# Small six-axis robot arm with ring-toss target

**Who needs it, and why**
- We sell through dealers to small workshops, schools and exhibition builders.
- They want one arm that draws a crowd by catching thrown rings, then does real handling work once the target is off.
- Volume: 1,000 a year.

**Performance**
- Payload: 4 kg, its centre within 50 mm of the centre of the tool flange. The target counts towards the 4 kg.
- Reach: 649 mm from shoulder axis to wrist centre. The wrist centre must also come within 180 mm of the shoulder axis.
- Waist: at least 200° each way.
- Quarter turn of the waist in 0.8 s, stretched out with full load.
- Repeatability: ±0.03 mm.

**Ring toss**
- Meet rings of 140 mm bore from the front and from several sides, hold them, and tip them off.

**Must fit**
- Stand: four M8 on a 160 mm square; two 6 mm pins 90 mm ahead of its centre, 120 mm apart.
- Tools: ISO 9409-1-31.5-4-M5.
- Our separate controller cabinet: 200 V three-phase servo outputs, 24 V for brakes.
- At the forearm, for the tool: 24 V, eight inputs, eight outputs, 100 Mbit Ethernet, two 4 mm air lines at 6 bar.
- No cable or hose outside the arm between base and forearm.

**Environment and safety**
- Indoors, 0 to 40 °C, IP40.
- Holds its position when power fails.
- ISO 10218-1.

**Handling and service**
- At most 50 kg with target, so that two people can lift it.
- Dealers do the regular upkeep on site, without separating joints.

**Cost**
- Factory cost below €9,000, without controller.

The designer's answer:

**What full stretch asks of the shoulder**

Reach and payload set the shoulder. I split the reach into an upper arm of 310 mm and a forearm of 335 mm, offset 50 mm at the elbow: 310 + √(335² + 50²) = 649 mm. The tool flange is 85 mm farther out. With its centre 50 mm beyond that, the load gives 4 × 9.81 × 0.784 = 31 N m at the shoulder. I estimate 55 N m more for the links and drives, so J2 must hold about 86 N m.

The 50 kg limit decides the link material. Iron has 2.7 times aluminium's density, so the links become cast aluminium, A356.

The offset lets the arm fold. Most of the forearm is about 44 mm from its middle to its lower edge, so with 50 mm of offset that part lies beside a line through the elbow axis, not across it. I also cut back the front of the upper arm.

**Gears without play, motors where they fit**

A planetary gear with 3 arcminutes of play would let the flange move 734 × 0.00087 = 0.6 mm. That rules it out for ±0.03 mm, so all six joints get strain wave reducers with crossed roller bearings.

| Axis | Motor | Total ratio | Rated / peak, N m |
|---|---|---|---|
| J1 | 400 W | 80 | 63 / 137 |
| J2 | 400 W | 100 | 87 / 204 |
| J3 | 200 W | 120 | 52 / 107 |
| J4 | 100 W | 60 | 13 / 34 |
| J5 | 100 W | 50 | 7 / 23 |
| J6 | 50 W | 50 | 5.2 / 15 |

J2 has little to spare: 86 of 87 N m. J3 holds about 34 N m. J5 needs 4 × 9.81 × 0.135 = 5.3 N m plus a little for the wrist. J4 sees the same when the wrist is bent square. A load 50 mm off axis asks 2 N m of J6.

The J2 motor sits on its own axis. Reducer, adapter and motor add up to 46 + 14 + 120 = 180 mm, which fits between the shoulder's cover faces, 200 mm apart. The motor's tail then passes through the opposite bearing, which is why that one is 100 × 125 mm.

Motors in the wrist would be simpler, but the wrist is 68 mm wide and the J5 motor 98 mm long. Both wrist motors therefore lie across the forearm and drive by belts. J6 continues through a cross shaft on the J5 axis and a pair of mitre gears. The price is that the J6 motor must also turn whenever the wrist pitches.

J2, J3 and J5 each have a second bearing opposite the reducer. A one-sided joint would save a cheek, but these bearings run on hollow steel trunnions, and the hollows give the loom, or the cross shaft, its way through.

**One loom through four turning joints**

Motor leads, encoder leads, tool lines and hoses climb the right side; the drives of J2, J3 and J5 are on the left. Only J1 and J4 need hollow reducers, so I don't pay for them elsewhere. The J1 tube has a 25.5 mm bore for a 21.7 mm bundle, and the J4 tube 15.5 mm for 13.9 mm. A spiral of slack in the base takes up J1's turning, and a loop under the elbow cover takes up J4's. Clips and ties on both sides of each joint keep twist away from the plugs.

The tool's sockets point forward from a chin under the forearm neck, and the air outlets are swivel elbows. Plugs and hoses then lie beside the forearm when it folds.

**Stopping a waist that turns more than once**

A fixed lug can't allow 400° of travel. A lug in the shoulder's skirt instead pushes a loose steel dog round a groove in the base, against a polyurethane buffer at each end. The range is ±240°, and the buffers begin at ±243°. At full speed the stretched, loaded arm carries an estimated 131 J. Over 40 mm of buffer that is a mean of 131 / 0.04 = 3.3 kN.

J2 runs on to smaller buffers. J3 ends on an M8 screw in a groove, which has to be changed after a crash at speed. J4 to J6 have only software limits.

**Making a thousand**

Six of the seven link castings have rooms that need sand cores. Pressure die casting can't hold such cores and suffers from gas in thick places, and its tools cost more. Milling from solid would turn most of each block into chips. Gravity die casting suits this volume. It asks for 2° of draft, walls of mostly 5 to 11 mm and 1.5 mm of stock on machined faces. The castings go out for T6 before milling. The two J2 seats are ground in line, in both shoulder and arm.

Seven kinds of cover are moulded in PC-ABS with 2.5 mm walls. Flat plates are laser cut. Trunnions and shafts are turned from C45 and ground. The J1 and J4 motors hang on posts, so their plates are 6 mm aluminium to carry heat away; the other three are steel. Reducers, motors, belts, bearings and seals are bought. The gear sets of J3, J5 and J6 go into housings built to order, which ties me to one supplier.

**The target**

Four pegs, 22 × 170 mm, point out from one centre 76 mm ahead of the flange. One lies on the J6 axis; three lean 45° from it, 120° apart. Behind each is a 185 mm acrylic disc that a 140 mm ring can't pass. I estimate 1.2 kg for the whole target. It counts as payload: on top of a full 4 kg it would take J2 past its rating. Its centre lies some 170 mm beyond the flange, but 1.2 × 9.81 × 0.255 = 3 N m is less than J5 holds with the full load.

**Building and servicing**

Assembly runs from the base up: J1 reducer and motor, shoulder, upper arm, J2 drive, elbow, neck, fork, wrist. The tested loom is then threaded from the base, and covers and target go on last. J1 and J4 are greased for life. J2 has a nipple behind a cap; those of J3 and J5 are under side covers; J6's is in the wrist, and the mitre gears are greased through a hole under the wrist cover. The motors' absolute encoders keep their count on three AA cells, which come out with their own cover at the rear.

**Check against the brief**

- Payload: to be tested. J2 holds 86 of its 87 N m, and 55 of those are an estimate. Repeated fast cycles need longer ramps.
- Reach: met, 649 mm.
- Close work: met. The wrist centre comes to 140 mm at J3 = 164°. With the forearm's wide side rolled toward the arm, J3 ends at 160° and the distance is 162 mm.
- Waist: met, ±240°.
- Quarter turn: to be tested. 131 J at 420°/s means 4.9 kg m²; 137 N m then gives 28 rad/s², and 2√(1.57 / 28) = 0.47 s.
- Repeatability: to be tested.
- Rings: the discs stop them; holding them on the move is to be tested. Tipping off is met: from a level forearm, J5's 120° can point any peg straight down.
- Stand and tool faces: met. The foot has four 9 mm holes on a 160 mm square and two 6 mm pin holes 90 mm ahead, 120 mm apart; the flange has four M5 on 31.5 mm.
- Controller and tool services: met. The base takes six three-phase outputs and six brake pairs. The tool gets 24 V and 16 signals on a 19-way socket, 100 Mbit Ethernet and two 4 mm air lines. The hoses are good for 7 bar, against 6.
- No outside cables: met. The loom runs inside from the base panel to the forearm.
- IP40 and temperature: to be tested.
- Holding without power: every motor has a brake. J2's needs 86 / 100 = 0.86 N m; to be tested.
- ISO 10218-1: not met, as the waist's stops can't be adjusted. Before release they must give way to stops that can be set to end the sweep inside the guard and still take the 131 J, which may cost a larger base. The model still has the stops that can't be adjusted. The rest is to be assessed.
- Mass: met, 42.2 kg with target.
- Upkeep on site: met for greasing and backup cells. Open for belts: those of J1 and J4 encircle the loom, which must be drawn out to change them. Their life must be worked out before release; if it is shorter than the arm's, the loom needs connectors beside both belts.
- Cost: not costed. Quotes for all made and bought parts, plus assembly, must be added up against €9,000 before release.

design.py (build123d, millimetres) builds the pieces and their assembly, and ends with product, the parts list, where each made piece names the folder of its shop programs. Its other words: bodies: what moves as one, the first standing still; joins: how the copies of a body hold; cables: drawn only; order: each copy with the way it comes from, and how far; show: about six seconds of the product at work; stands: false if it is held, hung or bolted down; mounted: what a wall, door or bench holds; yearly: how many are made in a year; spec: the ratings, loads, sizes and flows of such a product; drives: what moves each axis; tools: tool points with their payload. Part 1 of 5:

FILE: design.py
"""Six-axis arm, 4 kg payload and 649 mm reach, carrying a ring-toss target.

Each link is drawn about its own joint: x forward, y to the robot's left, z up.
The drives lie on the left (+y); the harness climbs the right side.
"""
import math
from collections import defaultdict, namedtuple
from functools import cache

from build123d import *


# ---------------------------------------------------------------- axes
SHOULDER_HEIGHT = 350
UPPER_ARM = 310
ELBOW_OFFSET = 50
FOREARM = 335
WRIST_TO_FLANGE = 85
POSE = {"J1": 0, "J2": 28.5, "J3": 83, "J4": -23.5, "J5": -86.5, "J6": -16}
TRAVEL = {"J1": (-240, 240), "J2": (-120, 120), "J3": (0, 164), "J4": (-200, 200), "J5": (-120, 120), "J6": (-360, 360)}
SPEED = {"J1": 420, "J2": 336, "J3": 250, "J4": 540, "J5": 623, "J6": 720}
# The controller ends each range. It holds J3 to 160 while the forearm's wide side is rolled toward the arm.
STOPS = {"J1": (-243, 243), "J3": (-3, 166.5)}  # stops beyond them, J1's on buffers and J3's metal; J2 runs on to buffers too
# Rated and peak N m: the lesser of the reducer's rating and motor x ratio x efficiency. The motors turn 5000 to 6000 rpm at full speed.
TORQUE = {"J1": (63, 137), "J2": (87, 204), "J3": (52, 107), "J4": (13, 34), "J5": (7, 23), "J6": (5.2, 15)}
# Stretched out with 4 kg on the flange, J2 holds 84 N m and J3 32; at peak, J1 and J2 reach full speed in 0.3 s.
# At full reach the 4 kg has its centre within 50 of the flange. The controller lengthens the ramps to keep the mean torques within
# the ratings, and the tilt on J1's bearing within its 258 N m.

# ---------------------------------------------------------------- shop standards
DRAFT = math.tan(math.radians(2))
STOCK = 1.5  # on machined faces of castings
LEAD = 0.5  # lead-in chamfer
PLAY = 0.04  # off every spigot that slides into an H7 bore
WIDE_PLAY = 0.15  # in the J1 plate's seat, which is milled to H9
FLOAT = 1.5  # room for the wave washer behind a trunnion's bearing
END_FLOAT = 0.6  # the same behind a fast shaft's bearing
TIGHT = 0.005  # on journals that take a pressed ring, k5; each bearing's other ring slides
SNUG = 0.008  # off small seats that take a pressed ring, N7, and off small journals on which a ring or hub slides, g6
SHRINK = 0.0005  # of a large bearing's diameter, off its seat in aluminium, P7: it grips up to 70 C
SQUEEZE = 0.2  # on rubber that is pressed into a bore
WALL = 7  # large castings
COVER_WALL = 2.5
COVER_FLOOR = 3  # under a cover screw's head
COVER_BLEND = 1.5  # in the hollow corners between a cover's walls
WELL_BLEND = 1  # at the roots of screw wells and their ribs
BLEND = 3  # in the hollow corners of castings
SMALL_BLEND = 2
GRIP = 0.02  # on keys and plugs that are pushed home
RIM = 5  # land under a cover's edge
PLATE = 4  # the base's panels
SHEET = 2
SLIDE = 3  # belt take-up in a motor plate's slots
Thread = namedtuple("Thread", "pitch core clear head key")
METRIC = {3: Thread(0.5, 2.5, 3.4, 5.5, 2.5), 4: Thread(0.7, 3.3, 4.5, 7, 3), 5: Thread(0.8, 4.2, 5.5, 8.5, 4),
          6: Thread(1, 5, 6.6, 10, 5), 8: Thread(1.25, 6.8, 9, 13, 6), 16: Thread(1.5, 14.5, 16.2, 24, 14)}

# ---------------------------------------------------------------- bought units
# Strain wave units; the open ones are of the high-torque series. For J3, J5 and J6 the gear's maker builds its stock gear sets into housings of these sizes.
# Depths count from the output face; seat is the flange's far face.
Gear = namedtuple("Gear", "size ratio body flange flange_top seat length pilot pilot_h pcd n m out out_pcd out_n out_m centre bore pin grams")
J1_GEAR = Gear(25, 80, 90, 115, 14, 23, 50.5, 42, 6, 102, 12, 4, 76, 57, 12, 4, 36, 29, 4, 2050)
J2_GEAR = Gear(25, 100, 86, 107, 36, 46, 46, 67, 3, 96, 10, 5, 58, 42, 8, 8, 20, 14, 4, 1500)
J3_GEAR = Gear(20, 100, 70, 88, 28, 38, 38, 56, 3, 79, 12, 4, 45, 32, 8, 6, 16, 10, 4, 980)
J4_GEAR = Gear(17, 50, 64, 84, 15, 22, 50.5, 32, 7, 74, 12, 3, 54, 40, 12, 3, 25, 19, 4, 1000)
J5_GEAR = Gear(14, 50, 54, 68, 22, 26.5, 26.5, 40, 1.5, 61, 8, 3, 32, 23, 6, 4, 11, 8, 3, 420)
J6_GEAR = J5_GEAR._replace(out_pcd=13.5, out_m=3, centre=0)
PROUD = 3  # of an output above its bearing
PILOT = 2.5  # depth of the recess that centres a link on an output
ORING_CORD = 1.5
ORING_BORE = {25: 76, 20: 62, 14: 46}  # by reducer size
POST_PCD = {25: 78, 17: 57}  # threads for a motor plate in a hollow unit's cover
POST_ANGLES = {25: (45, 110, 250, 315), 17: (5, 85, 165)}
POST = 15  # hexagon standoff M4
INPUT_PCD = {25: 35.5, 17: 25.5}  # six M3 in a hollow input shaft
HUB_WALL = 4
HUB_SCREW = {25: 51.5, 20: 27.5, 14: 17.5}  # set screw of an open unit's wave generator
DOWEL_LENGTH = 8
# Each link is centred on its reducer by the pilot and only clocked by a diamond pin, which lets its hole lie 0.07 nearer the axis or farther from it.
DIAMOND = (0.25, 0.7)  # width of the pin's lands, and across its relieved corners, in diameters
PIN_PRESS = 0.02  # on its ground shank, s6 in a hole reamed H7
ORIGIN_PIN = 4  # the gauge pin that sets an axis's origin

Motor = namedtuple("Motor", "watts torque side pilot pcd m bolts screw shaft reach flange length grams")
MOTOR_400 = Motor(400, 1.27, 60, 50, 70, 5, 4, 12, 14, 21, 6, 120, 1800)
MOTOR_200 = Motor(200, 0.64, 60, 50, 70, 5, 4, 12, 14, 21, 6, 102, 1300)
MOTOR_100 = Motor(100, 0.32, 40, 30, 46, 4, 2, 8, 8, 21, 4, 98, 740)
MOTOR_50 = Motor(50, 0.16, 40, 30, 46, 4, 2, 8, 8, 18, 4, 86, 540)
BRAKE_LENGTH = 26
ENCODER_LENGTH = 20
MOTOR_PILOT = 2.5  # height
# Body and nose: across, along the motor, high. Neither nose enters the other's socket.
Plug = namedtuple("Plug", "body nose")
PLUGS = {"Motor plug": Plug((8, 18, 7), (5, 14, 3)), "Encoder plug": Plug((8, 12, 5.5), (7, 8, 3))}
# On J2 the plugs stand clear of the motor's side, and their leads leave along it.
ANGLED_PLUG = 15  # height
ANGLED_PLUGS = {f"Angled {name.lower()}": Plug((*body[:2], ANGLED_PLUG), nose) for name, (body, nose) in PLUGS.items()}
PLUG_FLAT = 7  # on the encoder's cap
PLUG_PITCH = 13

Belt = namedtuple("Belt", "driven driver length width")  # HTD 3M
BELTS = {"J1": Belt(60, 60, 360, 9), "J3": Belt(36, 30, 420, 9), "J4": Belt(48, 40, 225, 6), "J5": Belt(24, 24, 354, 6), "J6": Belt(24, 24, 264, 6)}
PULLEY_SIZES = {60: (9, 14), 40: (6, 8), 36: (9, 10), 30: (9, 14), 24: (6, 8)}  # belt width and bore, by teeth
BELT_PITCH = 3
BELT_LAND = 0.38  # inside the pitch line
BELT_BACK = 0.8
TOOTH_GAP = (1.28, 0.91, 7, 0.3)  # HTD 3M: depth, root radius, flank angle, tip radius
PULLEY_PLAY = 0.5  # beside the belt
PULLEY_CHEEK = 1.5  # flange and side play
PULLEY_WEB = 3  # of a hollow pulley
PULLEY_LIP = 0.3  # of its teeth beyond the belt, toward the reducer
PULLEY_LEAD = 0.8  # chamfer over which the belt slides on
TOPPING = 0.3  # on a blank's diameter, for the cutter to take off

Bearing = namedtuple("Bearing", "bore outside width")
# Without shields a 688 is the 618/8 of ISO 15, a millimetre narrower; it runs in J5's grease, behind the seal.
BEARINGS = {"685": Bearing(5, 11, 5), "688": Bearing(8, 16, 5), "688 open": Bearing(8, 16, 4), "6900": Bearing(10, 22, 6),
            "6806": Bearing(30, 42, 7), "6810": Bearing(50, 65, 7), "6820": Bearing(100, 125, 13)}
SEALS = {"J1": Bearing(115, 130, 7), "J2": Bearing(86, 110, 8), "J3": Bearing(70, 80, 5), "J4": Bearing(84, 94, 5), "J5": Bearing(54, 62, 4)}
MOTOR_SEAL = Bearing(14, 24, 5)  # in the nose of a 400 W motor
J6_SEAL = Bearing(J6_GEAR.out, 40, 2.5)  # the J6 unit's own, flush in its housing's face under the tool flange
# Between each greased room and its belt. The sprung lips hold 0.3 bar; a room that warms by 40 K reaches 0.14.
SHAFT_SEALS = {"J3 input seal": Bearing(12, 22, 4), "J5 input seal": Bearing(8, 12, 3), "Cross shaft seal": Bearing(10, 17, 3)}
KEYS = {8: (2, 6), 10: (3, 10)}  # DIN 6885 width and length, by shaft
MOTOR_KEYS = {8: (2, 12), 14: (5, 14)}
MOTOR_KEY = 8  # from the shaft's end to the key's middle
MITRE_TEETH = 20  # module 1
MITRE_FACE = 4
MITRE_SEAT = 20  # mounting distance
MITRE_SCREW = 15.5  # from the cones' apex
MITRE_KEY = 14
FLAT = 0.5  # on a shaft, under a set screw

# ---------------------------------------------------------------- base
FOOT = 200
FOOT_HEIGHT = 18
FOOT_BOLTS = 160
FOOT_PINS = [(90, 60), (90, -60)]
WASHER = (8.4, 16, 1.6)  # ISO 7089 M8
WASHER_SEAT = 18
SLOT_WASHER = (4.3, 9, 0.8)  # ISO 7089 M4, 300 HV, on the motor plates' slots
LIFTING_THREADS = 124  # apart, in each side of the foot, for the hoisting brackets
BASE_TOP = 176
BASE_ROOF = 168
BASE_WALL = 11
BASE_COLLAR = 184
BASE_BACK = -160
# J1 turns more than once round, so a lug in the shoulder's skirt pushes a loose dog along a groove in the base, against a buffer in each end of it.
# At full speed and reach the loaded arm carries 131 J. A buffer of 27 cm3 takes that in 40 mm, at under 10 kN, and bulges into the skirt's groove.
STOP_RADIUS = 77
STOP_TRACK = 18  # width of both grooves
DOG_DEPTH = 18  # of the base's groove
DOG_GROOVE = 165  # degrees each way, to the middles of its round ends
STOP_LUG = (16, 8)  # length and height of what the skirt's groove leaves standing
STOP_DOG = (32, 17.5, 27)  # length, width, height; it has 0.16 of play in the curve
DOG_BUFFER = 17  # square
BUFFER_NEST = 22  # the keyhole at each end of the groove, which holds a buffer's head
BUFFER_CORES = (11, 5.5)  # number and diameter of the holes that it closes up as it gives
# Outlines are circles (x, y, radius) joined by tangents, anticlockwise; a negative radius is a hollow corner.
BASE_PLAN = [(0, 0, 99), (-88, 84, -16), (-135, 45, 23), (-135, -45, 23), (-88, -84, -16)]
BASE_HATCH = [(0, 0, 94), (-88, 84, -21), (-134, 44, 19), (-134, -44, 19), (-88, -84, -21)]
BASE_LOFT = [(-96, 43, 7), (-133, 41, 7), (-133, -41, 7), (-96, -43, 7)]  # keeps the roof thin behind the collar
HATCH_DEPTH = 6.5
HATCH_SCREWS = [(75, 44), (-15, 86), (-143, 53), (-143, -53), (-15, -86), (75, -44)]
PANEL_WIDTH = 110
PANEL = (20, 94)  # from, to in height
BATTERY_COVER = (96, 154)
PANEL_EDGE = 6  # to its screws
# Shells 24 and 20 of MIL-DTL-26482. Contacts lie in rings (diameter, count); those of size 16 take 0.08 to 1.5 mm2, and the earths are longer.
Socket = namedtuple("Socket", "at barrel screws flange pin rings earths")
SOCKETS = {"Power socket": Socket((-20, 67), 38, 34.9, 43, 1.6, ((5, 3), (13, 9), (21, 15), (29, 21)), 7),
           "Signal socket": Socket((24, 67), 31.8, 29.4, 36.5, 1, ((0, 1), (8, 6), (16, 14), (23, 20)), 0)}
SOCKET_TAIL = 14
AIR_PORTS = [(-28, 34), (28, 34)]
NETWORK_PORT = (0, 34)
EARTH_STUDS = [(-16, 29), (16, 29)]
OUTSIDE_EARTH = (-40, 38)  # for the user's own earth conductor
CELL_BAY = 14.6  # for size AA, IEC 60086
CELL_PITCH = 15
HOLDER = (58, 47, 16)
HOLDER_SCREWS = 65
HOLDER_HEIGHT = 124
POST_SHEET = 6  # the motor plates of J1 and J4: aluminium on brass posts, to carry the heat away
BATTERY_BOARD = (70, 90)
BATTERY_BOARD_X = 25
ENCODER_HEADERS = [(x, y) for y in (-12, 10, 32) for x in (-2, 18)]
TRUNK_HEADER = (-24, 0)
BATTERY_HEADER = (-16, -36)
HEADER = 6  # height of a board's socket
BOARD = 1.6
BOARD_EDGE = 4.5  # to its screws
SPACER = 4

# ---------------------------------------------------------------- shoulder
GAP = 1.5  # between links
FORK_INSIDE = 67.5
SHOULDER_LAND = 100
SHOULDER_FLOOR = 76
SHOULDER_CHEEK = [(0, 0, 88), (-89, -113, -30), (-26, -138, 36), (26, -138, 36), (92, -105, -30)]
J2_ORIGIN = (-70, 62)  # a pin passes the lug into the arm's flank at J2 = 0
J2_ORIGIN_PIN = 6
ORIGIN_LUG = [(*J2_ORIGIN, 6.5), (-68, 46, 4), (-46, 69, 4)]
ORIGIN_LUG_TOP = 76
SHOULDER_COVER = [(0, 0, 88), (-24, -118, 30), (24, -118, 30)]
SHOULDER_COVER_HEIGHT = 16
SHOULDER_SCREWS = [(14, 78), (-14, 78), (-13, -80), (13, -80), (-43, -127), (43, -127)]
BOSS_FOOT = 64
BOSS_TOP = 48
BOSS_HEIGHT = 8
CAP_HOLE = 16  # passes the 15 coupler of a DIN 71412 grease gun
DECK = 192
DECK_TOP = -94
DECK_EDGE = 30
DECK_BLEND = 4
DECK_SLOPE = 90.5  # from J2 to the slope that clears the arm when it leans right back
DECK_BOLTS = [(34, 34), (-34, 34), (-34, -34), (34, -34)]
DECK_PIN = (48, 0)
DECK_LEDGE = 8
DECK_GRIP = DECK_LEDGE - STOCK
# With its brake released the arm meets the front buffer at 124, six degrees before the deck, or the rear pair at -120.5, a degree and a half before it.
Buffer = namedtuple("Buffer", "d height stem stem_length lean seats")
BUFFERS = {"Stop buffer": Buffer(18, 15, 12, 7, 11.5, [(68, -34, -98)]),
           "Rear buffer": Buffer(16, 8, 10, 6, -30, [(-72.5, 26, -150.5), (-72.5, -26, -150.5)])}
J1_PLATE = (112, 8)  # diameter, thickness; the J1 seal passes over it
J2_PLATE = (142, 10)
J2_PLATE_PCD = 127
J2_OUTPUT = 92
J2_ADAPTER = 14
J2_SEAL_DEPTH = 21
J2_UNIT_SCREWS = (72, 252)  # angles of the two that hold motor flange and reducer together
J2_UNIT_HEADS = (7.5, 4.5)  # their counterbores
SHOULDER_CLIP = (52, -79)
SHOULDER_CLIP_SEAT = 87
SHOULDER_CLIP_LEAN = 15  # aims the loom at the axis
J2_WAY = -30  # the side of the J2 motor that the loom passes, from the arm's length; at J2 = 0 it lies opposite the clip
SHOULDER_EARTH = (31, -96)
CABLE_WAY = (9, -123, 15)  # from the deck into the right cheek
# Trunnions: bearing, play of the journal (the middle of g6), spigot, bore, flange, its thickness, bolt circle, screws, thread
Trunnion = namedtuple("Trunnion", "bearing play spigot bore flange thick pcd n m")
J2_TRUNNION = Trunnion("6820", 0.023, 107, 93, 132, 5, 120, 6, 5)
J3_TRUNNION = Trunnion("6810", 0.017, 55, 44, 76, 4, 66, 4, 4)
J5_TRUNNION = Trunnion("6806", 0.013, 34, 13, 46, 4, 40, 4, 3)
J2_LINER = (90, 109, 102)  # bore, flange, screw circle

# ---------------------------------------------------------------- upper arm
ARM_SIDE = 66
ARM_EDGE = 4
ARM_LAND = 80
ARM_FLOOR = 72
ARM_BODY = [(0, 0, 84), (52, -38, 20), (3, 10, 60), (-31, 216, 12), (-64, 216, 12), (-44, 125, 40)]
ARM_DISC = (167, 17)  # round the far J2 bearing
ARM_SCOOP = [(52, -46, 3), (95, -46, 3), (95, 60, 3)]  # in plan: the front falls away toward that disc
ARM_CHEEK = [(0, UPPER_ARM, 68), (-40, 147, 42)]
ARM_LUG = [(-87, 312, 4), (-84, 284, 7), (-66, 240, 4), (-56, 312, 4)]
ARM_LUG_TOP = 78
ARM_COVER_HEIGHT = 17
ARM_SCREWS = [(3, 369.5), (55, 287), (12, 185), (-42, 113.5), (-69, 199), (-60, 306)]
LUG_SCREW = (-83, 292)  # blanks a thread for the user's cable brackets
ARM_DIMPLES = [(0, 356, 14), (22, 232, 8)]
DIMPLE = 0.5
J3_OUTPUT = 26
J3_MOTOR_X = -42
J3_SLOTS = [(-12, 42), (12, 44), (39, 12)]  # from the motor
J3_CAP = (90, 108, 4, 100, 12)  # spigot, flange, its thickness, bolt circle, screws
J3_BELT = 87  # middle of the belt
J3_GREASE = (26, -25)  # nipple and drain in the bearing cap
ARM_CLIPS = [(-48, 232), (12, 232)]
J3_STOP = (54, 35)  # radius and angle of the M8 screw that runs in a groove of the elbow
J3_ORIGIN = (-33, 33)  # a pin passes the right cheek into the elbow at J3 = 90

# ---------------------------------------------------------------- elbow
DRUM = 66
ELBOW_SIDE = ARM_SIDE - GAP
ELBOW_NOSE = 90
HOOD_SEAM = 10
# Sections: x, half width, bottom, top, fullness (2 is an ellipse).
NOSE_ROWS = [(HOOD_SEAM, 49, -42, 95, 3.6), (32, 50, -32, 97, 3.4), (54, 51, -19, 99, 2.9), (74, 51, -7, 100, 2.3), (ELBOW_NOSE + STOCK, 50, 0, 100, 2)]
HOOD_ROWS = [(HOOD_SEAM, 49, -42, 95, 3.6), (-14, 48, -41, 94, 3.6), (-38, 47, -40, 91, 3.6), (-56, 46, -39, 81, 3.6), (-69, 44, -38, 61, 3.6), (-76, 38, -34, 34, 3.6)]
NOSE_BLEND = 8
NOSE_WALL = 6
HOOD_TOP_SCREWS = [(-31, 80), (31, 80)]
HOOD_LOW_SCREWS = [(-20, -26), (20, -26)]
HOOD_LOW_SEAT = -58
HOOD_LOW_PAD = (18, 3)  # diameter, thickness: cast inside the drum, behind each of those seats
ELBOW_WINDOW = (36, -18)  # half width, bottom
WINDOW_FLARE = (3, 6)  # so much wider on the harness's side, at its bottom and its top
ELBOW_WEB = 8  # under the J3 output screws
J3_SHAFT_RECESS = (13, 2)  # diameter, depth; blind, so that the web shuts the reducer's grease in
ELBOW_FLANK = 11  # on the right, round the bearing and the stop's groove
STOP_GROOVE = (9, 6)  # width, depth
J3_SEAL_DEPTH = 16
J4_MOTOR_Y = -10
J4_ORIGIN = -52.5  # a pin lies in two notches across the seam at J4 = 0

# ---------------------------------------------------------------- forearm, from the wrist centre
NECK_BACK = ELBOW_NOSE + 1 - FOREARM
NECK_FRONT = -175
# Sections: top, bottom, then for the left and the right side its crown, corner across, corner up and corner radius.
NECK_BACK_SECTION = (51, -51, (53, 44, 41, 12), (-52, -41, 41, 32))
NECK_FRONT_SECTION = (49, -46, (67, 57, 43.5, 8), (-63, -48, 36, 26))
NECK_WEB = 6
NECK_BOLTS = [(24, 26), (-22, 26), (-22, -26), (24, -26)]
NECK_EAR = 6.5  # radius of the metal round each
DRIVER_HOLE = 10  # in the crotch, in line with each
BACK_FACER = (32, 11.5)  # diameter of their seats, which are centred so far nearer the axis
NECK_PINS = [(46.5, 0), (-36, 0)]
FORK_PROFILE = [(0, 0, 40), (-200, 33, 11.5), (-200, -33, 11.5)]
FORK_LAND = 52
SLIM_PROFILE = [(0, 0, 27), (-200, 17, 12), (-200, -17, 12)]  # the right cheek
SLIM_LAND = 48
FORK_ROUND = (56, 36)  # the body's right side: where it would end, and its corners' radius
FORK_FLOOR = 41
FORK_GAP = 35
FORK_WALL = 6
CROTCH = -62
FORK_ROOM = 37  # half height
FORK_COVER_HEIGHT = 15
FORK_SCREWS = [(-166, 29), (-60, 30), (-60, -30), (-166, -29)]
TIP_SCREW = (23.5, 0)  # goes into the J5 bearing cap
SLIM_SCREWS = [(-169, 0), (-38, 20), (-38, -20)]
TOP_SEAT = 42
TOP_COVER_SIDES = (-24, 46)
TOP_COVER_HEIGHT = 7
TOP_SCREWS = [(-168, 39), (-69, 39), (-69, -17), (-168, -17)]
J5_SLOTS = [(8, 29), (-8, 29), (-8, -29), (8, -29)]  # from the motor
J6_SLOTS = [(42, 15), (42, -15), (31, -15), (31, 15)]
J5_ORIGIN = (-30, 0)  # a pin passes the right prong into the wrist at J5 = 0
J5_GREASE = (-19, 16)  # nipple and drain in the bearing cap
J5_BELT = 58  # middle of the belt
J6_BELT = 54
# The tool's outlets all point along the forearm, so that their plugs and hoses lie beside it when it folds against the upper arm.
TOOL_AIR = [(-146, 14), (-118, 14)]
TOOL_AIR_SEATS = (-35, -43)  # inside, outside
TOOL_AIR_TURN = 20  # so that each hose passes the other elbow
TOOL_SOCKETS = [(-28, -56), (-4, -56)]  # signals, network: in a chin under the neck
CHIN = [(*at, 12.5) for at in (*TOOL_SOCKETS, (-1, -26), (-31, -26))]
CHIN_LENGTH = 42
CHIN_WALL = 4.5
CHIN_FACE = 8  # thickness
TOOL_BOARD = (35, 48)
TOOL_BOARD_X = -54
TOOL_HEADER = 11  # from the board's middle to each socket
TOOL_BOARD_SCREWS = [(0, 19), (0, -19)]

# ---------------------------------------------------------------- wrist
WRIST_SIDE = 34
WRIST_NOSE = 42
WRIST_PROFILE = [(0, 0, 40), (46, -33, 6), (46, 33, 6)]
WRIST_WEB = 7
WRIST_LID = (38, 48)
WRIST_LID_X = 6
WRIST_LID_SEAT = -37
WRIST_LID_SCREWS = (28, 38)
WRIST_SPARES = [(30, -28), (14, -32)]  # blanked threads for the user's cable bracket
GREASE_HOLE = (3, -4)
GREASE_RING = 21  # bore of the O-ring round it
J5_OUTPUT = FORK_FLOOR - J5_GEAR.flange_top
J6_OUTPUT = 73
CARTRIDGE = 23
J6_GREASE = (30, 15)  # nipple and drain ahead of J5; their ways to the reducer above and below J6
J6_NIPPLE_SEAT = 28
GREASE_WAY = 3
# Tool flange to ISO 9409-1-31.5-4-M5
FLANGE_SPIGOT = 40
FLANGE_RECESS = 20
FLANGE_PCD = 31.5
FLANGE_PIN = 5  # at J6 = 0 it lies level with the axis, gauged from the wrist cover's seat
FLANGE_FLOOR = 3
TOOL_PIN = 12

# ---------------------------------------------------------------- target
HUB_CENTRE = 76  # from the flange to where the pegs meet
TARGET_FOOT = (44, 10, 20)  # flange, its thickness, neck
HUB_BOTTOM = 24  # below that point
HUB_COLLAR = (24, 12)  # diameter, length
HUB_FACE = 28  # from that point to the stems' seats
PEG_LEAN = 45
PEG_TURNS = (0, 120, 240)
MIDDLE_DISC = 197
SIDE_DISC = 120
DISC = (185, 3)
PEG = (22, 170)
STEM = 14
FOOT_SPIGOT = (16, 18)  # diameter, length
CROSS_PIN = (5, 7)  # diameter, height above the hub's end
RELIEF = 2  # behind a stud's thread
STUD = (8, 11, 20)  # thread, length in the hub, length through disc and peg

# ---------------------------------------------------------------- harness
# The leads are ETFE cores under a served copper screen in greased sleeves, made to be twisted. M1 to M6 feed the motors: three phases and earth,
# of 0.75 (M1, M2), 0.5 (M3) or 0.3 mm2, and the brake's pair. E1 to E6, the trunk and the network lead are screened twisted pairs.
# The hoses are soft PA12, good for 7 bar at 90 C.
Lead = namedtuple("Lead", "d colour")
HOSE_D = 4
LEADS = {**{f"M{k}": Lead(d, "orange") for k, d in enumerate((6, 6, 5, 4.5, 4.5, 4.5), 1)}, **{f"E{k}": Lead(3.5, "green") for k in range(1, 7)},
         "air1": Lead(HOSE_D, "blue"), "air2": Lead(HOSE_D, "blue"), "network": Lead(4, "yellow"), "pigtail": Lead(4, "yellow"), "tool": Lead(4.5, "grey"), "outlet": Lead(4.5, "grey"),
         "trunk": Lead(5.5, "green"), "earth": Lead(2, "yellow"), "frame": Lead(2, "yellow"), "plus": Lead(1.5, "red"), "minus": Lead(1.5, "black")}
# What lies in each leg of the harness, layer by layer from the middle. Up the arm it runs as two bundles.
POWER, SIGNAL = 1, -1
BUNDLES = {
    ("socket", POWER): ["M1 M2 M3 M4 M5 M6"],
    ("J1", POWER): ["M2 M3 M4 M5", "network E2 E3 E4 E5 E6 tool air2 M6 air1 earth"],
    ("J2", POWER): ["M2 M3 M4", "network E2 E3 E4 E5 E6 tool air2 M6 M5 air1"],
    ("J3", POWER): ["M4 M5 M6 air1"], ("J3", SIGNAL): ["tool", "network E4 E5 E6 air2"],
    ("elbow", POWER): ["tool", "M4 E4 M5 E5 M6 E6 air1 network air2"],
    ("J4", POWER): ["tool", "M5 E5 M6 E6 air1 network air2"],
}
J2_ROWS = ["E2 M4 M2 M3 M5 M6", "E3 E4 E5 E6 tool air2 air1 network"]  # between the J2 motor and the liner it lies flat, hoses on top
BEND = 4  # radius, in diameters
CLIP_BAND = 1.4
CLIP_EAR = 8  # from a clip's screw to its bundle
TUBE_FLANGE = {25: (46, 37), 17: (33, 26)}  # diameter and screw circle, by reducer size
TUBE_COLLAR = 3
TUBE_TAIL = 22  # behind the reducer
# The loom is held on both sides of J1 to J4, so that no twist or pull reaches a plug. Posts: thread, across flats, length, stud.
J1_TIE_POST = (4, 7, 40, 6)
J2_TIE_POST = (3, 5.5, 110, 6)
J4_TIE_POST = (3, 5.5, 20, 6)
ELBOW_POST = (4, 7, 35, 6)
J1_POST_AT = (5, 39)
J2_POSTS_AT = [(17, 34.6), (-17, 34.6)]
J2_POST_RADIUS = J2_TIE_POST[1] / math.sqrt(3)
ELBOW_POST_AT = (-26, -19)  # on the J4 motor plate: its clip keeps the loom 4 clear of the motor
J2_TIES = (92, 104)  # along their posts
NETWORK_COUPLING = (7, 40)  # diameter, length
COUPLING_CLIP = (39, -118, -13)  # its seat under the forearm's top cover: height, x, y
J4_TIE = 11  # along its post
TIE = (2.5, 1)


# ================================================================ places and machined features
Holes = namedtuple("Holes", "places d depth kind")  # kind: drill, ream, sink (flat floor), tap (blind), thread (through) or back (a seat on a wall's far side)
Bore = namedtuple("Bore", "place steps")  # steps from the mouth: (diameter, depth) or (diameter, depth, fit)
Pocket = namedtuple("Pocket", "place corners depth")
Slot = namedtuple("Slot", "place length width depth")  # round-ended, along the place's x
Groove = namedtuple("Groove", "place radius start end width depth")  # an arc about the place, between the middles of its round ends
Skim = namedtuple("Skim", "place corners")  # all above this plane is faced off


def facing(at, out, x_dir=(1, 0, 0)):
    return Location(Plane(origin=at, x_dir=x_dir, z_dir=out))


def left(y, x=0, z=0):
    return facing((x, y, z), (0, 1, 0))


def right(y, x=0, z=0):
    return facing((x, -y, z), (0, -1, 0))


def front(x, y=0, z=0):
    return facing((x, y, z), (1, 0, 0), (0, 1, 0))


def back(x, y=0, z=0):
    return facing((x, y, z), (-1, 0, 0), (0, -1, 0))


def above(z, x=0, y=0):
    return Location((x, y, z))


def below(z, x=0, y=0):
    return facing((x, y, z), (0, 0, -1))


def spots(side, level, points):
    return [side(level, *point) for point in points]


def polar(pcd, n, start=0):
    return around(pcd, [start + 360 * k / n for k in range(n)])


def around(pcd, angles):
    return [(pcd / 2 * math.cos(math.radians(a)), pcd / 2 * math.sin(math.radians(a))) for a in angles]


def grid(wide, high, x=0, y=0):
    return [(x + i * wide / 2, y + j * high / 2) for i, j in ((1, 1), (-1, 1), (-1, -1), (1, -1))]


def on(place, points, z=0):
    return [place * Pos(x, y, z) for x, y in points]


def oblong(x0, x1, y0, y1, r):
    return [(x1 - r, y1 - r, r), (x0 + r, y1 - r, r), (x0 + r, y0 + r, r), (x1 - r, y0 + r, r)]


def sized(points, size):
    return [(x, y, size) for x, y in points]


def flipped(points):
    """An outline or pattern as seen from the other side."""
    return [(x, -y, *rest) for x, y, *rest in reversed(points)]


def bearing_seat(name):
    """The ring goes in with retaining compound."""
    return round(BEARINGS[name].outside * (1 - SHRINK), 2), BEARINGS[name].width, "P7"


def flange_bolts(gear):
    return polar(gear.pcd, gear.n, 180 / gear.n)


def output_bolts(gear):
    return polar(gear.out_pcd, gear.out_n, 180 / gear.out_n)


def output_pin(gear):
    return [(3.5 - gear.out / 2, 0)]


def posts(gear):
    return around(POST_PCD[gear.size], POST_ANGLES[gear.size])


def motor_bolts(motor, x=0, y=0):
    return [(x + u, y + v) for u, v in polar(motor.pcd, motor.bolts, 45)]


def trunnion_bolts(trunnion):
    return polar(trunnion.pcd, trunnion.n, 180 / trunnion.n)


def clear(m):
    return METRIC[m].clear


def pitch_radius(teeth):
    return teeth * BELT_PITCH / (2 * math.pi)


def centres(belt):
    r1, r2 = pitch_radius(belt.driven), pitch_radius(belt.driver)
    straight = belt.length - math.pi * (r1 + r2)
    return (straight + math.sqrt(straight ** 2 - 8 * (r1 - r2) ** 2)) / 4


def laid_up(bundle):
    """The seat of each lead in a bundle, and the bundle's diameter."""
    seats, across = {}, 0
    for layer in (names.split() for names in BUNDLES[bundle]):
        sizes = [LEADS[name].d for name in layer]
        across = max(across + max(sizes), 1.05 * sum(sizes) / math.pi) * (len(layer) > 1) + max(sizes)
        seats |= {name: around(across - d, [360 * (sum(sizes[:k]) + d / 2) / sum(sizes)])[0] for k, (name, d) in enumerate(zip(layer, sizes))}
    return seats, across


def laid_flat():
    """The seat of each lead between the J2 tie posts; the upper row rests on the lower."""
    seats, floor = {}, J2_POSTS_AT[0][1] - J2_POST_RADIUS
    for row in (names.split() for names in J2_ROWS):
        sizes = [LEADS[name].d for name in row]
        lower = [(*at, LEADS[name].d) for name, at in seats.items()] + sized(J2_POSTS_AT if seats else [], 2 * J2_POST_RADIUS)
        for k, (name, d) in enumerate(zip(row, sizes)):
            x = sum(sizes[:k]) + (d - sum(sizes)) / 2
            seats[name] = x, max([floor + d / 2] + [v + math.sqrt((d + e) ** 2 / 4 - (x - u) ** 2) for u, v, e in lower if abs(x - u) < (d + e) / 2])
    return seats


def clip_size(*bundle):
    return math.ceil(laid_up(bundle)[1])


def clip_loop(size):
    """The middle of a clip's loop: out from its screw, and up from its seat."""
    return size / 2 + CLIP_EAR, size / 2 + CLIP_BAND


def panel_screws(panel):
    return grid(PANEL_WIDTH - 2 * PANEL_EDGE, panel[1] - panel[0] - 2 * PANEL_EDGE, 0, sum(panel) / 2)


J1_OUTPUT = BASE_TOP + J1_GEAR.seat - SHOULDER_HEIGHT
J4_OUTPUT = ELBOW_NOSE + J4_GEAR.seat - FOREARM
SKIRT = BASE_TOP + GAP - SHOULDER_HEIGHT
DECK_SEAT = J1_OUTPUT + J1_PLATE[1]
J1_MOTOR = (-centres(BELTS["J1"]), 0)
J3_MOTOR = (J3_MOTOR_X, UPPER_ARM - math.sqrt(centres(BELTS["J3"]) ** 2 - J3_MOTOR_X ** 2))
J4_MOTOR = (J4_MOTOR_Y, -math.sqrt(centres(BELTS["J4"]) ** 2 - J4_MOTOR_Y ** 2))
J5_MOTOR = -centres(BELTS["J5"])
J6_MOTOR = -centres(BELTS["J6"])
J2_MOTOR = J2_OUTPUT - J2_GEAR.seat - J2_ADAPTER
J2_DRAIN = J2_OUTPUT - HUB_SCREW[J2_GEAR.size]
# Both plates behind a hollow pulley leave its rim and the belt's span open to eye and finger.
J1_MOTOR_PLATE = [(0, 0, 47), (-62, 39, 8), (J1_MOTOR[0] - 25, 25, 8), (J1_MOTOR[0] - 25, -25, 8), (-62, -39, 8)]
J1_BELT_WINDOW = [(0, 0, 31), (-40, 23, 8), (-40, -23, 8)]
J4_SPOKES = [(*around(pcd, [angle])[0], r) for post in POST_ANGLES[J4_GEAR.size] for pcd, angle, r in ((POST_PCD[J4_GEAR.size], post, 7), (60, post + 40, -10))][:-1]
J3_MOTOR_PLATE = flipped([(*J3_SLOTS[2], 7.5), (*J3_SLOTS[1], 7.5), (*J3_SLOTS[0], 7.5), (-25, 25, 5), (-25, -25, 5), (25, -25, 5)])
J4_MOTOR_PLATE = [*J4_SPOKES, *[(J4_MOTOR[0] + x, J4_MOTOR[1] - 16, 6) for x in (-15, 15)], (16.5, -12, -5)]
J5_MOTOR_PLATE = [(17, 17, 5), (10, 29, 6), (-10, 29, 6), (-17, 17, 5), (-17, -17, 5), (-10, -29, 6), (10, -29, 6), (17, -17, 5)]
J6_MOTOR_PLATE = oblong(-21, 49, -21, 21, 4)
TOP_COVER = oblong(NECK_FRONT + 0.5, CROTCH - 0.5, *TOP_COVER_SIDES, 6)
WRIST_COVER = oblong(-WRIST_LID[0] / 2, WRIST_LID[0] / 2, -WRIST_LID[1] / 2, WRIST_LID[1] / 2, 5)


def grown(corners, by):
    return [(x, y, r + by) for x, y, r in corners]


def arc_degrees(length, radius):
    return math.degrees(length / radius)


def buffer_seats(buffer):
    return [Pos(seat) * Rot(0, buffer.lean, 0) for seat in buffer.seats]


def origin_slot(side, level):
    """A square gauge slides between base and shoulder, under the right cheek, at J1 = 0."""
    return Slot(side(level, 0, -BASE_COLLAR / 2) * Rot(0, 0, 90), 20, ORIGIN_PIN, ORIGIN_PIN / 2 - (GAP - 0.1) / 2)


DOG_TRAVEL = STOPS["J1"][1] - 180 + arc_degrees((STOP_DOG[0] + STOP_LUG[0]) / 2, STOP_RADIUS)
DOG_BUFFER_ARC = DOG_GROOVE - DOG_TRAVEL - arc_degrees(STOP_DOG[0] / 2, STOP_RADIUS)
LUG_GROOVE = 180 - arc_degrees((STOP_LUG[0] + STOP_TRACK) / 2, STOP_RADIUS)
J3_STOP_AT = around(2 * J3_STOP[0], J3_STOP[1:])
J3_GROOVE = [J3_STOP[1] + end - 90 + way * arc_degrees((STOP_GROOVE[0] - 8) / 2, J3_STOP[0]) for end, way in zip(STOPS["J3"], (1, -1))]
BASE_CUTS = {
    "foot": Skim(below(0), oblong(BASE_BACK, FOOT / 2, -FOOT / 2, FOOT / 2, 1)),
    "bottom plate seat": Pocket(below(0), grown(BASE_HATCH, 0.5), HATCH_DEPTH),
    "bottom plate screws": Holes(spots(below, HATCH_DEPTH, HATCH_SCREWS), 4, 8, "tap"),
    "foot bolts": Holes(spots(below, 0, grid(FOOT_BOLTS, FOOT_BOLTS)), 9, FOOT_HEIGHT, "drill"),
    "foot pins": Holes(spots(below, 0, FOOT_PINS), 6, FOOT_HEIGHT, "ream"),
    "foot bolt seats": Holes(spots(above, FOOT_HEIGHT + BLEND, grid(FOOT_BOLTS, FOOT_BOLTS)), WASHER_SEAT, BLEND + STOCK, "sink"),
    "lifting threads": Holes([side(FOOT / 2, way * LIFTING_THREADS / 2, FOOT_HEIGHT / 2) for side in (left, right) for way in (1, -1)], 8, 14, "tap"),
    "top": Skim(above(BASE_TOP), [(0, 0, BASE_COLLAR / 2)]),
    "J1 reducer seat": Bore(above(BASE_TOP), [(J1_GEAR.body, DOG_DEPTH + WALL + 1, "H7")]),
    "J1 reducer screws": Holes(on(above(BASE_TOP), flange_bolts(J1_GEAR)), J1_GEAR.m, 12, "tap"),
    "stop dog groove": Groove(above(BASE_TOP), STOP_RADIUS, -DOG_GROOVE, DOG_GROOVE, STOP_TRACK, DOG_DEPTH),
    **{f"{name} buffer nest": Bore(above(BASE_TOP, *at), [(BUFFER_NEST, DOG_DEPTH)]) for name, at in zip(("left", "right"), around(2 * STOP_RADIUS, (DOG_GROOVE, -DOG_GROOVE)))},
    "origin slot": origin_slot(above, BASE_TOP),
    "panel screws": Holes(on(back(BASE_BACK), panel_screws(PANEL)), 4, 7, "tap"),
    "battery cover screws": Holes(on(back(BASE_BACK), panel_screws(BATTERY_COVER)), 4, 7, "tap"),
}
# The seats of J2 are too wide for the boring head: both are ground in one set-up, in the shoulder and in the arm
SHOULDER_CUTS = {
    "left land": Skim(left(SHOULDER_LAND), flipped(SHOULDER_CHEEK)),
    "J2 seal and plate seat": Bore(left(SHOULDER_LAND), [(J2_PLATE[0] + 2, SHOULDER_LAND - J2_OUTPUT), (SEALS["J2"].outside, J2_SEAL_DEPTH, "H7"), (J2_GEAR.flange + 1, SHOULDER_LAND - FORK_INSIDE + 1)]),
    "J2 plate screws": Holes(on(left(J2_OUTPUT), polar(J2_PLATE_PCD, 8)), 6, 12, "tap"),
    "left cover screws": Holes(spots(left, SHOULDER_LAND, SHOULDER_SCREWS), 4, 9, "tap"),
    "origin hole": Holes([left(ORIGIN_LUG_TOP, *J2_ORIGIN)], J2_ORIGIN_PIN, ORIGIN_LUG_TOP - FORK_INSIDE, "ream"),
    "right land": Skim(right(SHOULDER_LAND), SHOULDER_CHEEK),
    "J2 trunnion seat": Bore(right(SHOULDER_FLOOR + STOCK), [(J2_TRUNNION.flange + 2, STOCK), (J2_TRUNNION.spigot, SHOULDER_FLOOR + STOCK - FORK_INSIDE + 1, "H7")]),
    "J2 trunnion screws": Holes(on(right(SHOULDER_FLOOR), trunnion_bolts(J2_TRUNNION)), J2_TRUNNION.m, SHOULDER_FLOOR - FORK_INSIDE, "thread"),
    "right cover screws": Holes(spots(right, SHOULDER_LAND, SHOULDER_SCREWS), 4, 9, "tap"),
    "clip seat": Holes([right(SHOULDER_CLIP_SEAT + STOCK, *SHOULDER_CLIP)], 14, STOCK, "sink"),
    "clip screw": Holes([right(SHOULDER_CLIP_SEAT, *SHOULDER_CLIP)], 4, 9, "tap"),
    "earth seat": Slot(right(SHOULDER_FLOOR + STOCK, *SHOULDER_EARTH) * Rot(0, 0, 90) * Pos(-7, 0), 26, 10, STOCK),
    "earth screw": Holes([right(SHOULDER_FLOOR, *SHOULDER_EARTH)], 4, 5.5, "tap"),
    "skirt": Skim(below(SKIRT), [(0, 0, SHOULDER_LAND)]),
    "J1 seal and plate seat": Bore(below(SKIRT), [(SEALS["J1"].outside, SEALS["J1"].width, "H9"), (J1_GEAR.flange + 4, 10), (J1_PLATE[0], DECK_SEAT - SKIRT, "H9"), (68, DECK_SEAT + DECK_LEDGE - SKIRT + 1)]),
    "deck bolts": Holes(spots(below, DECK_SEAT, DECK_BOLTS), clear(8), DECK_LEDGE, "drill"),
    "deck dowel": Holes([below(DECK_SEAT, *DECK_PIN)], 4, DOWEL_LENGTH / 2 + 0.5, "ream"),
    "stop dog groove": Groove(below(SKIRT), STOP_RADIUS, -LUG_GROOVE, LUG_GROOVE, STOP_TRACK, STOP_LUG[1]),
    "origin slot": origin_slot(below, SKIRT),
    "deck bolt seats": Holes(spots(above, DECK_SEAT + DECK_LEDGE, DECK_BOLTS), WASHER_SEAT, STOCK, "sink"),
}
ARM_CUTS = {
    "left land": Skim(left(ARM_LAND), flipped(ARM_CHEEK)),
    "J2 reducer seat": Bore(left(ARM_SIDE), [(J2_GEAR.flange, ARM_SIDE - J2_MOTOR, "H7"), (85, ARM_SIDE - J2_MOTOR + 13)]),
    "J2 reducer screws": Holes(on(left(J2_MOTOR), flange_bolts(J2_GEAR)), J2_GEAR.m, 12, "thread"),
    "J3 cap seat": Bore(left(ARM_LAND, 0, UPPER_ARM), [(J3_CAP[1] + 2, ARM_LAND - ARM_FLOOR), (J3_CAP[0], ARM_LAND - ARM_SIDE + 1, "H7")]),
    "J3 cap screws": Holes(on(left(ARM_FLOOR, 0, UPPER_ARM), polar(*J3_CAP[3:])), 4, ARM_FLOOR - ARM_SIDE, "thread"),
    "J3 motor plate seat": Pocket(left(ARM_LAND, *J3_MOTOR), grown(J3_MOTOR_PLATE, SLIDE / 2), ARM_LAND - ARM_FLOOR),
    "J3 motor plate screws": Holes(on(left(ARM_FLOOR, *J3_MOTOR), flipped(J3_SLOTS)), 4, 8, "tap"),
    "left cover screws": Holes(spots(left, ARM_LAND, ARM_SCREWS), 4, 8, "tap"),
    "left lug screw": Holes([left(ARM_LUG_TOP, *LUG_SCREW)], 4, 7, "tap"),
    "J2 origin hole": Holes([left(ARM_SIDE, *J2_ORIGIN)], J2_ORIGIN_PIN, 8, "ream"),
    "right land": Skim(right(ARM_LAND), ARM_CHEEK),
    "J2 bearing seat": Bore(right(ARM_SIDE), [bearing_seat("6820"), (116, 14)]),
    "J3 trunnion seat": Bore(right(ARM_FLOOR + STOCK, 0, UPPER_ARM), [(J3_TRUNNION.flange + 2, STOCK), (J3_TRUNNION.spigot, ARM_FLOOR + STOCK - ARM_SIDE + 1, "H7")]),
    "J3 trunnion screws": Holes(on(right(ARM_FLOOR, 0, UPPER_ARM), trunnion_bolts(J3_TRUNNION)), J3_TRUNNION.m, ARM_FLOOR - ARM_SIDE, "thread"),
    "right cover screws": Holes(spots(right, ARM_LAND, ARM_SCREWS), 4, 8, "tap"),
    "clip screws": Holes(spots(right, ARM_FLOOR + STOCK, ARM_CLIPS), 4, ARM_FLOOR + STOCK - ARM_SIDE, "thread"),
    "right lug screw": Holes([right(ARM_LUG_TOP, *LUG_SCREW)], 4, 7, "tap"),
    "J3 origin hole": Holes(on(right(ARM_FLOOR + STOCK, 0, UPPER_ARM), [J3_ORIGIN]), ORIGIN_PIN, ARM_FLOOR + STOCK - ARM_SIDE, "ream"),
    "J3 stop screw": Holes(on(right(ARM_LAND, 0, UPPER_ARM), J3_STOP_AT), 8, ARM_LAND - ARM_SIDE, "thread"),
    "J2 drain": Holes([front(J2_GEAR.flange / 2 + 15, J2_DRAIN)], 8, 16, "drill"),
}
J3_DEPTH = ELBOW_SIDE - J3_OUTPUT

ELBOW_CUTS = {
    "J3 seal and output seat": Bore(left(ELBOW_SIDE), [(J3_GEAR.flange + 4, J3_SEAL_DEPTH), (SEALS["J3"].outside, J3_SEAL_DEPTH + SEALS["J3"].width, "H7"), (J3_GEAR.body + 4, J3_DEPTH - PILOT), (J3_GEAR.out, J3_DEPTH, "H7")]),
    "J3 shaft end": Holes([left(J3_OUTPUT)], *J3_SHAFT_RECESS, "sink"),
    "J3 output screws": Holes(on(left(J3_OUTPUT), output_bolts(J3_GEAR)), clear(J3_GEAR.out_m), ELBOW_WEB + STOCK, "drill"),
    "J3 dowel": Holes(on(left(J3_OUTPUT), output_pin(J3_GEAR)), J3_GEAR.pin, ELBOW_WEB + STOCK, "ream"),
    "J3 bearing seat": Bore(right(ELBOW_SIDE), [bearing_seat("6810"), (60, 12)]),
    "J3 screw seat": Bore(right(ELBOW_WEB + STOCK - J3_OUTPUT), [(46, STOCK)]),
    "stop groove": Groove(right(ELBOW_SIDE), J3_STOP[0], *J3_GROOVE, *STOP_GROOVE),
    "J3 origin hole": Holes([right(ELBOW_SIDE, *J3_ORIGIN)], ORIGIN_PIN, 6, "ream"),
    "nose": Skim(front(ELBOW_NOSE), [(0, ELBOW_OFFSET, 52)]),
    "J4 reducer seat": Bore(front(ELBOW_NOSE, 0, ELBOW_OFFSET), [(J4_GEAR.body, 13, "H7")]),
    "J4 reducer screws": Holes(on(front(ELBOW_NOSE, 0, ELBOW_OFFSET), flange_bolts(J4_GEAR)), J4_GEAR.m, 8, "tap"),
    "J4 origin notch": Slot(front(ELBOW_NOSE, J4_ORIGIN, ELBOW_OFFSET), 2 * ORIGIN_PIN, ORIGIN_PIN, 5),
    "hood top screws": Holes(spots(back, HOOD_SEAM, HOOD_TOP_SCREWS), 4, 8, "tap"),
    "hood low seats": Holes(spots(back, HOOD_LOW_SEAT - 8, HOOD_LOW_SCREWS), 14, 8, "sink"),
    "hood low screws": Holes(spots(back, HOOD_LOW_SEAT, HOOD_LOW_SCREWS), 4, 8, "tap"),
}
J4_DEPTH = J4_OUTPUT - NECK_BACK
NECK_CUTS = {
    "back": Skim(back(NECK_BACK), [(0, 0, 54)]),
    "J4 seal and output seat": Bore(back(NECK_BACK), [(SEALS["J4"].outside, SEALS["J4"].width, "H7"), (J4_GEAR.flange + 2, 11), (J4_GEAR.body + 4, J4_DEPTH - PILOT), (J4_GEAR.out, J4_DEPTH, "H7")]),
    "cable tube seat": Holes([back(J4_OUTPUT)], J4_GEAR.bore - 1, NECK_WEB + STOCK, "ream"),
    "J4 output screws": Holes(spots(back, J4_OUTPUT, output_bolts(J4_GEAR)), clear(J4_GEAR.out_m), NECK_WEB + STOCK, "drill"),
    "J4 dowel": Holes(spots(back, J4_OUTPUT, output_pin(J4_GEAR)), J4_GEAR.pin, NECK_WEB + STOCK, "ream"),
    "cable tube screws": Holes(spots(back, J4_OUTPUT, polar(TUBE_FLANGE[J4_GEAR.size][1], 2)), 3, NECK_WEB + STOCK, "thread"),
    "J4 origin notch": Slot(back(NECK_BACK, J4_ORIGIN), 2 * ORIGIN_PIN, ORIGIN_PIN, 5),
    "front": Skim(front(NECK_FRONT), oblong(-68, 68, -70, 52, 1)),
    "J4 screw seat": Bore(front(J4_OUTPUT + NECK_WEB + STOCK), [(50, STOCK)]),
    "fork screws": Holes(spots(front, NECK_FRONT, NECK_BOLTS), 5, 12, "tap"),
    "fork dowels": Holes(spots(front, NECK_FRONT, NECK_PINS), 4, DOWEL_LENGTH / 2 + 0.5, "ream"),
    "tool socket threads": Holes(spots(front, NECK_FRONT, TOOL_SOCKETS), 16, CHIN_FACE, "thread"),
}
FORK_SIDE = oblong(NECK_FRONT, 40, -46, 46, 1)
BOLT_SEATS = [(y * (1 - BACK_FACER[1] / math.hypot(y, z)), z * (1 - BACK_FACER[1] / math.hypot(y, z))) for y, z in NECK_BOLTS]
FORK_CUTS = {
    "left land": Skim(left(FORK_LAND), FORK_SIDE),
    "J5 reducer seat": Bore(left(FORK_LAND), [(J5_GEAR.flange + 1, FORK_LAND - FORK_FLOOR), (J5_GEAR.body, FORK_LAND - FORK_GAP + 1, "H7")]),
    "J5 reducer screws": Holes(on(left(FORK_FLOOR), flange_bolts(J5_GEAR)), J5_GEAR.m, FORK_WALL, "thread"),
    "J5 motor plate seat": Pocket(left(FORK_LAND, J5_MOTOR), grown(J5_MOTOR_PLATE, SLIDE / 2), FORK_LAND - FORK_FLOOR),
    "J5 motor plate screws": Holes(on(left(FORK_FLOOR, J5_MOTOR), J5_SLOTS), 4, FORK_WALL, "thread"),
    "left cover screws": Holes(spots(left, FORK_LAND, FORK_SCREWS), 3, 7, "tap"),
    "tool board screws": Holes(on(left(FORK_FLOOR + STOCK, TOOL_BOARD_X), TOOL_BOARD_SCREWS), 3, FORK_WALL + STOCK, "thread"),
    "right land": Skim(right(SLIM_LAND), FORK_SIDE),
    "J5 trunnion seat": Bore(right(SLIM_LAND), [(J5_TRUNNION.flange + 2, SLIM_LAND - FORK_FLOOR), (J5_TRUNNION.spigot, SLIM_LAND - FORK_GAP + 1, "H7")]),
    "J5 trunnion screws": Holes(on(right(FORK_FLOOR), trunnion_bolts(J5_TRUNNION)), J5_TRUNNION.m, FORK_WALL, "thread"),
    "origin hole": Holes([right(FORK_FLOOR + STOCK, *J5_ORIGIN)], ORIGIN_PIN, FORK_WALL + STOCK, "ream"),
    "J6 motor plate seat": Pocket(right(SLIM_LAND, J6_MOTOR), grown(J6_MOTOR_PLATE, SLIDE / 2), SLIM_LAND - FORK_FLOOR),
    "J6 motor plate screws": Holes(on(right(FORK_FLOOR, J6_MOTOR), J6_SLOTS[:2]), 4, FORK_WALL, "thread"),
    "J6 motor plate screws in the crotch": Holes(on(right(FORK_FLOOR, J6_MOTOR), J6_SLOTS[2:]), 4, 7, "tap"),
    "right cover screws": Holes(spots(right, SLIM_LAND, SLIM_SCREWS), 3, 7, "tap"),
    "back": Skim(back(NECK_FRONT), oblong(-FORK_LAND, FORK_LAND, -46, 46, 1)),
    "neck screws": Holes(spots(back, NECK_FRONT, NECK_BOLTS), clear(5), FORK_WALL + STOCK, "drill"),
    "neck screw seats": Holes(spots(back, NECK_FRONT + FORK_WALL, BOLT_SEATS), BACK_FACER[0], 2 * STOCK, "back"),
    "driver holes": Holes(spots(front, CROTCH, NECK_BOLTS), DRIVER_HOLE, FORK_WALL, "drill"),
    "neck dowels": Holes(spots(back, NECK_FRONT, NECK_PINS), 4, DOWEL_LENGTH / 2 + 0.5, "ream"),
    "top cover seat": Pocket(above(TOP_SEAT + 4), oblong(NECK_FRONT - 12, CROTCH + 12, TOP_COVER_SIDES[0] - 12, TOP_COVER_SIDES[1] + 0.5, 9), 4),
    "top cover screws": Holes(spots(above, TOP_SEAT, TOP_SCREWS), 3, 6, "tap"),
    "clip seat": Holes([above(TOP_SEAT, *COUPLING_CLIP[1:])], 15, TOP_SEAT - COUPLING_CLIP[0], "sink"),
    "clip screw": Holes([above(*COUPLING_CLIP)], 4, FORK_WALL, "thread"),
    "air elbow seats": Holes(spots(above, TOOL_AIR_SEATS[0] + STOCK, TOOL_AIR), 10, STOCK, "sink"),
    "air port seats": Holes(spots(below, TOOL_AIR_SEATS[1] - 2, TOOL_AIR), 12, 2, "sink"),
    "air ports": Holes(spots(below, TOOL_AIR_SEATS[1], TOOL_AIR), 5, TOOL_AIR_SEATS[0] - TOOL_AIR_SEATS[1], "thread"),
}
J5_DEPTH = WRIST_SIDE - J5_OUTPUT
J6_WAYS = polar(2 * J6_GREASE[1], 2, 90)
WRIST_TOP = WRIST_PROFILE[0][2] + 1
WRIST_CUTS = {
    "J5 seal and output seat": Bore(left(WRIST_SIDE), [(SEALS["J5"].outside, SEALS["J5"].width, "H7"), (J5_GEAR.body + 2, J5_DEPTH - PILOT), (J5_GEAR.out, J5_DEPTH, "H7")]),
    "J5 shaft end": Holes([left(J5_OUTPUT)], 9, WRIST_WEB + STOCK, "drill"),
    "J5 output screws": Holes(on(left(J5_OUTPUT), output_bolts(J5_GEAR)), clear(J5_GEAR.out_m), WRIST_WEB + STOCK, "drill"),
    "J5 dowel": Holes(on(left(J5_OUTPUT), output_pin(J5_GEAR)), J5_GEAR.pin, WRIST_WEB + STOCK, "ream"),
    "spare threads": Holes(spots(left, WRIST_SIDE, WRIST_SPARES), 3, 6, "tap"),
    "J5 bearing seat and gear room": Bore(right(WRIST_SIDE), [bearing_seat("6806"), (38, WRIST_SIDE + J5_OUTPUT - WRIST_WEB)]),
    "J5 screw heads": Holes(on(right(WRIST_WEB - J5_OUTPUT), output_bolts(J5_GEAR)), 7.5, 4, "sink"),
    "nose": Skim(front(WRIST_NOSE), [(0, 0, 38)]),
    "cartridge seat": Holes([front(WRIST_NOSE)], CARTRIDGE, 30, "ream"),
    "J6 reducer screws": Holes(on(front(WRIST_NOSE), flange_bolts(J6_GEAR)), J6_GEAR.m, 8, "tap"),
    "grease ways": Holes(spots(front, WRIST_NOSE, J6_WAYS), GREASE_WAY, WRIST_NOSE - J6_GREASE[0], "sink"),
    "nipple well": Holes([above(WRIST_TOP, J6_GREASE[0])], CAP_HOLE, WRIST_TOP - J6_NIPPLE_SEAT, "sink"),
    "grease nipple": Holes([above(J6_NIPPLE_SEAT, J6_GREASE[0])], 6, J6_NIPPLE_SEAT - J6_GREASE[1], "tap"),
    "drain seat": Holes([below(-WRIST_TOP, J6_GREASE[0])], 6, WRIST_TOP + WRIST_LID_SEAT, "sink"),
    "drain": Holes([below(WRIST_LID_SEAT, J6_GREASE[0])], 4, 6, "tap"),
    "drain way": Holes([below(WRIST_LID_SEAT, J6_GREASE[0])], METRIC[4].core, 1 - WRIST_LID_SEAT - J6_GREASE[1], "sink"),
    "origin hole": Holes([right(WRIST_SIDE, *J5_ORIGIN)], ORIGIN_PIN, 6, "ream"),
    "cover seat": Pocket(below(WRIST_LID_SEAT - 5, WRIST_LID_X), grown(WRIST_COVER, 0.5), 5),
    "grease hole": Holes([below(WRIST_LID_SEAT, *GREASE_HOLE)], 20, 26, "drill"),
    "O-ring seat": Holes([below(WRIST_LID_SEAT, *GREASE_HOLE)], GREASE_RING + 2 * ORING_CORD, 0.8 * ORING_CORD, "sink"),
    "cover screws": Holes(on(below(WRIST_LID_SEAT, WRIST_LID_X), grid(*WRIST_LID_SCREWS)), 3, 5, "tap"),
}


# ================================================================ modelling tools
UP = (Align.CENTER, Align.CENTER, Align.MIN)
DOWN = (Align.CENTER, Align.CENTER, Align.MAX)


def arcs(corners):
    """Start, middle and end of the arc at each corner of an outline, and its radius."""
    normals = [math.atan2(b[1] - a[1], b[0] - a[0]) - math.acos((a[2] - b[2]) / math.dist(a[:2], b[:2])) for a, b in zip(corners, [*corners[1:], corners[0]])]
    found = []
    for k, (x, y, r) in enumerate(corners):
        start = normals[k - 1]
        turn = (normals[k] - start) % math.tau if r > 0 else -((start - normals[k]) % math.tau)
        found.append((*[(x + r * math.cos(start + f * turn), y + r * math.sin(start + f * turn)) for f in (0, 0.5, 1)], r))
    return found


def outline(corners, grow=0):
    with BuildSketch() as sketch:
        if len(corners) == 1:
            with Locations(corners[0][:2]):
                Circle(corners[0][2] + grow)
        else:
            bends = arcs(grown(corners, grow))
            with BuildLine():
                for before, (start, middle, end, _) in zip([bends[-1], *bends], bends):
                    Line(before[2], start)
                    ThreePointArc(start, middle, end)
            make_face()
    return sketch.sketch


def prism(corners, place, z0, z1, grow=0, draft=0):
    """An outline carried from z0 to z1 along a place's axis. It has its size at z = 0 and narrows outward by the draft."""
    ends = [place * Pos(0, 0, z) * outline(corners, grow - draft * z).face() for z in (z0, z1)]
    with BuildPart() as solid:
        if draft:
            loft(ends, ruled=True)
        else:
            extrude(ends[0], z1 - z0, dir=place.z_axis.direction)
    return solid.part


def both_sides(corners, half, inner=0, stock=0):
    """A side view drawn out to both flanks, with draft away from the middle plane."""
    return [prism(view, side(half), inner - half, stock, draft=DRAFT) for side, view in ((left, flipped(corners)), (right, corners))]


def blended(body, other, radius=BLEND):
    """Two solids joined, with a fillet in the hollow where they meet."""
    with BuildPart() as joined:
        add(body)
        add(other)
        fillet(joined.edges(Select.NEW), radius)
    return joined.part


def cast_pocket(corners, land, depth):
    """The room inside a cover's land, rounded at its floor."""
    with BuildPart() as room:
        add(prism(corners, above(0), -depth, STOCK, grow=-RIM))
        fillet(room.edges().group_by(Axis.Z)[0], SMALL_BLEND)
    return land * room.part


def broken(profile):
    """A half section (diameter, z) with its chamfers, given as a third figure, drawn out."""
    points = []
    for k, (d, z, *edge) in enumerate(profile):
        for other in (profile[k - 1], profile[(k + 1) % len(profile)]) if edge else ():
            f = edge[0] / math.hypot((other[0] - d) / 2, other[1] - z)
            points.append((d + (other[0] - d) * f, z + (other[1] - z) * f))
        if not edge:
            points.append((d, z))
    return points


def turned(profile):
    with BuildPart() as solid:
        with BuildSketch(Plane.XZ):
            with BuildLine():
                Polyline(*[(d / 2, z) for d, z in broken(profile)], close=True)
            make_face()
        revolve(axis=Axis.Z)
    return solid.part


def pillars(places, d, z0, z1, draft=0):
    pillar = turned([(0, z0), (d - 2 * draft * z0, z0), (d - 2 * draft * z1, z1), (0, z1)])
    return [place * pillar for place in places]


def drilled_depth(holes):
    return holes.depth + {"tap": 2 * METRIC.get(holes.d, METRIC[3]).pitch, "ream": 1}.get(holes.kind, 0)
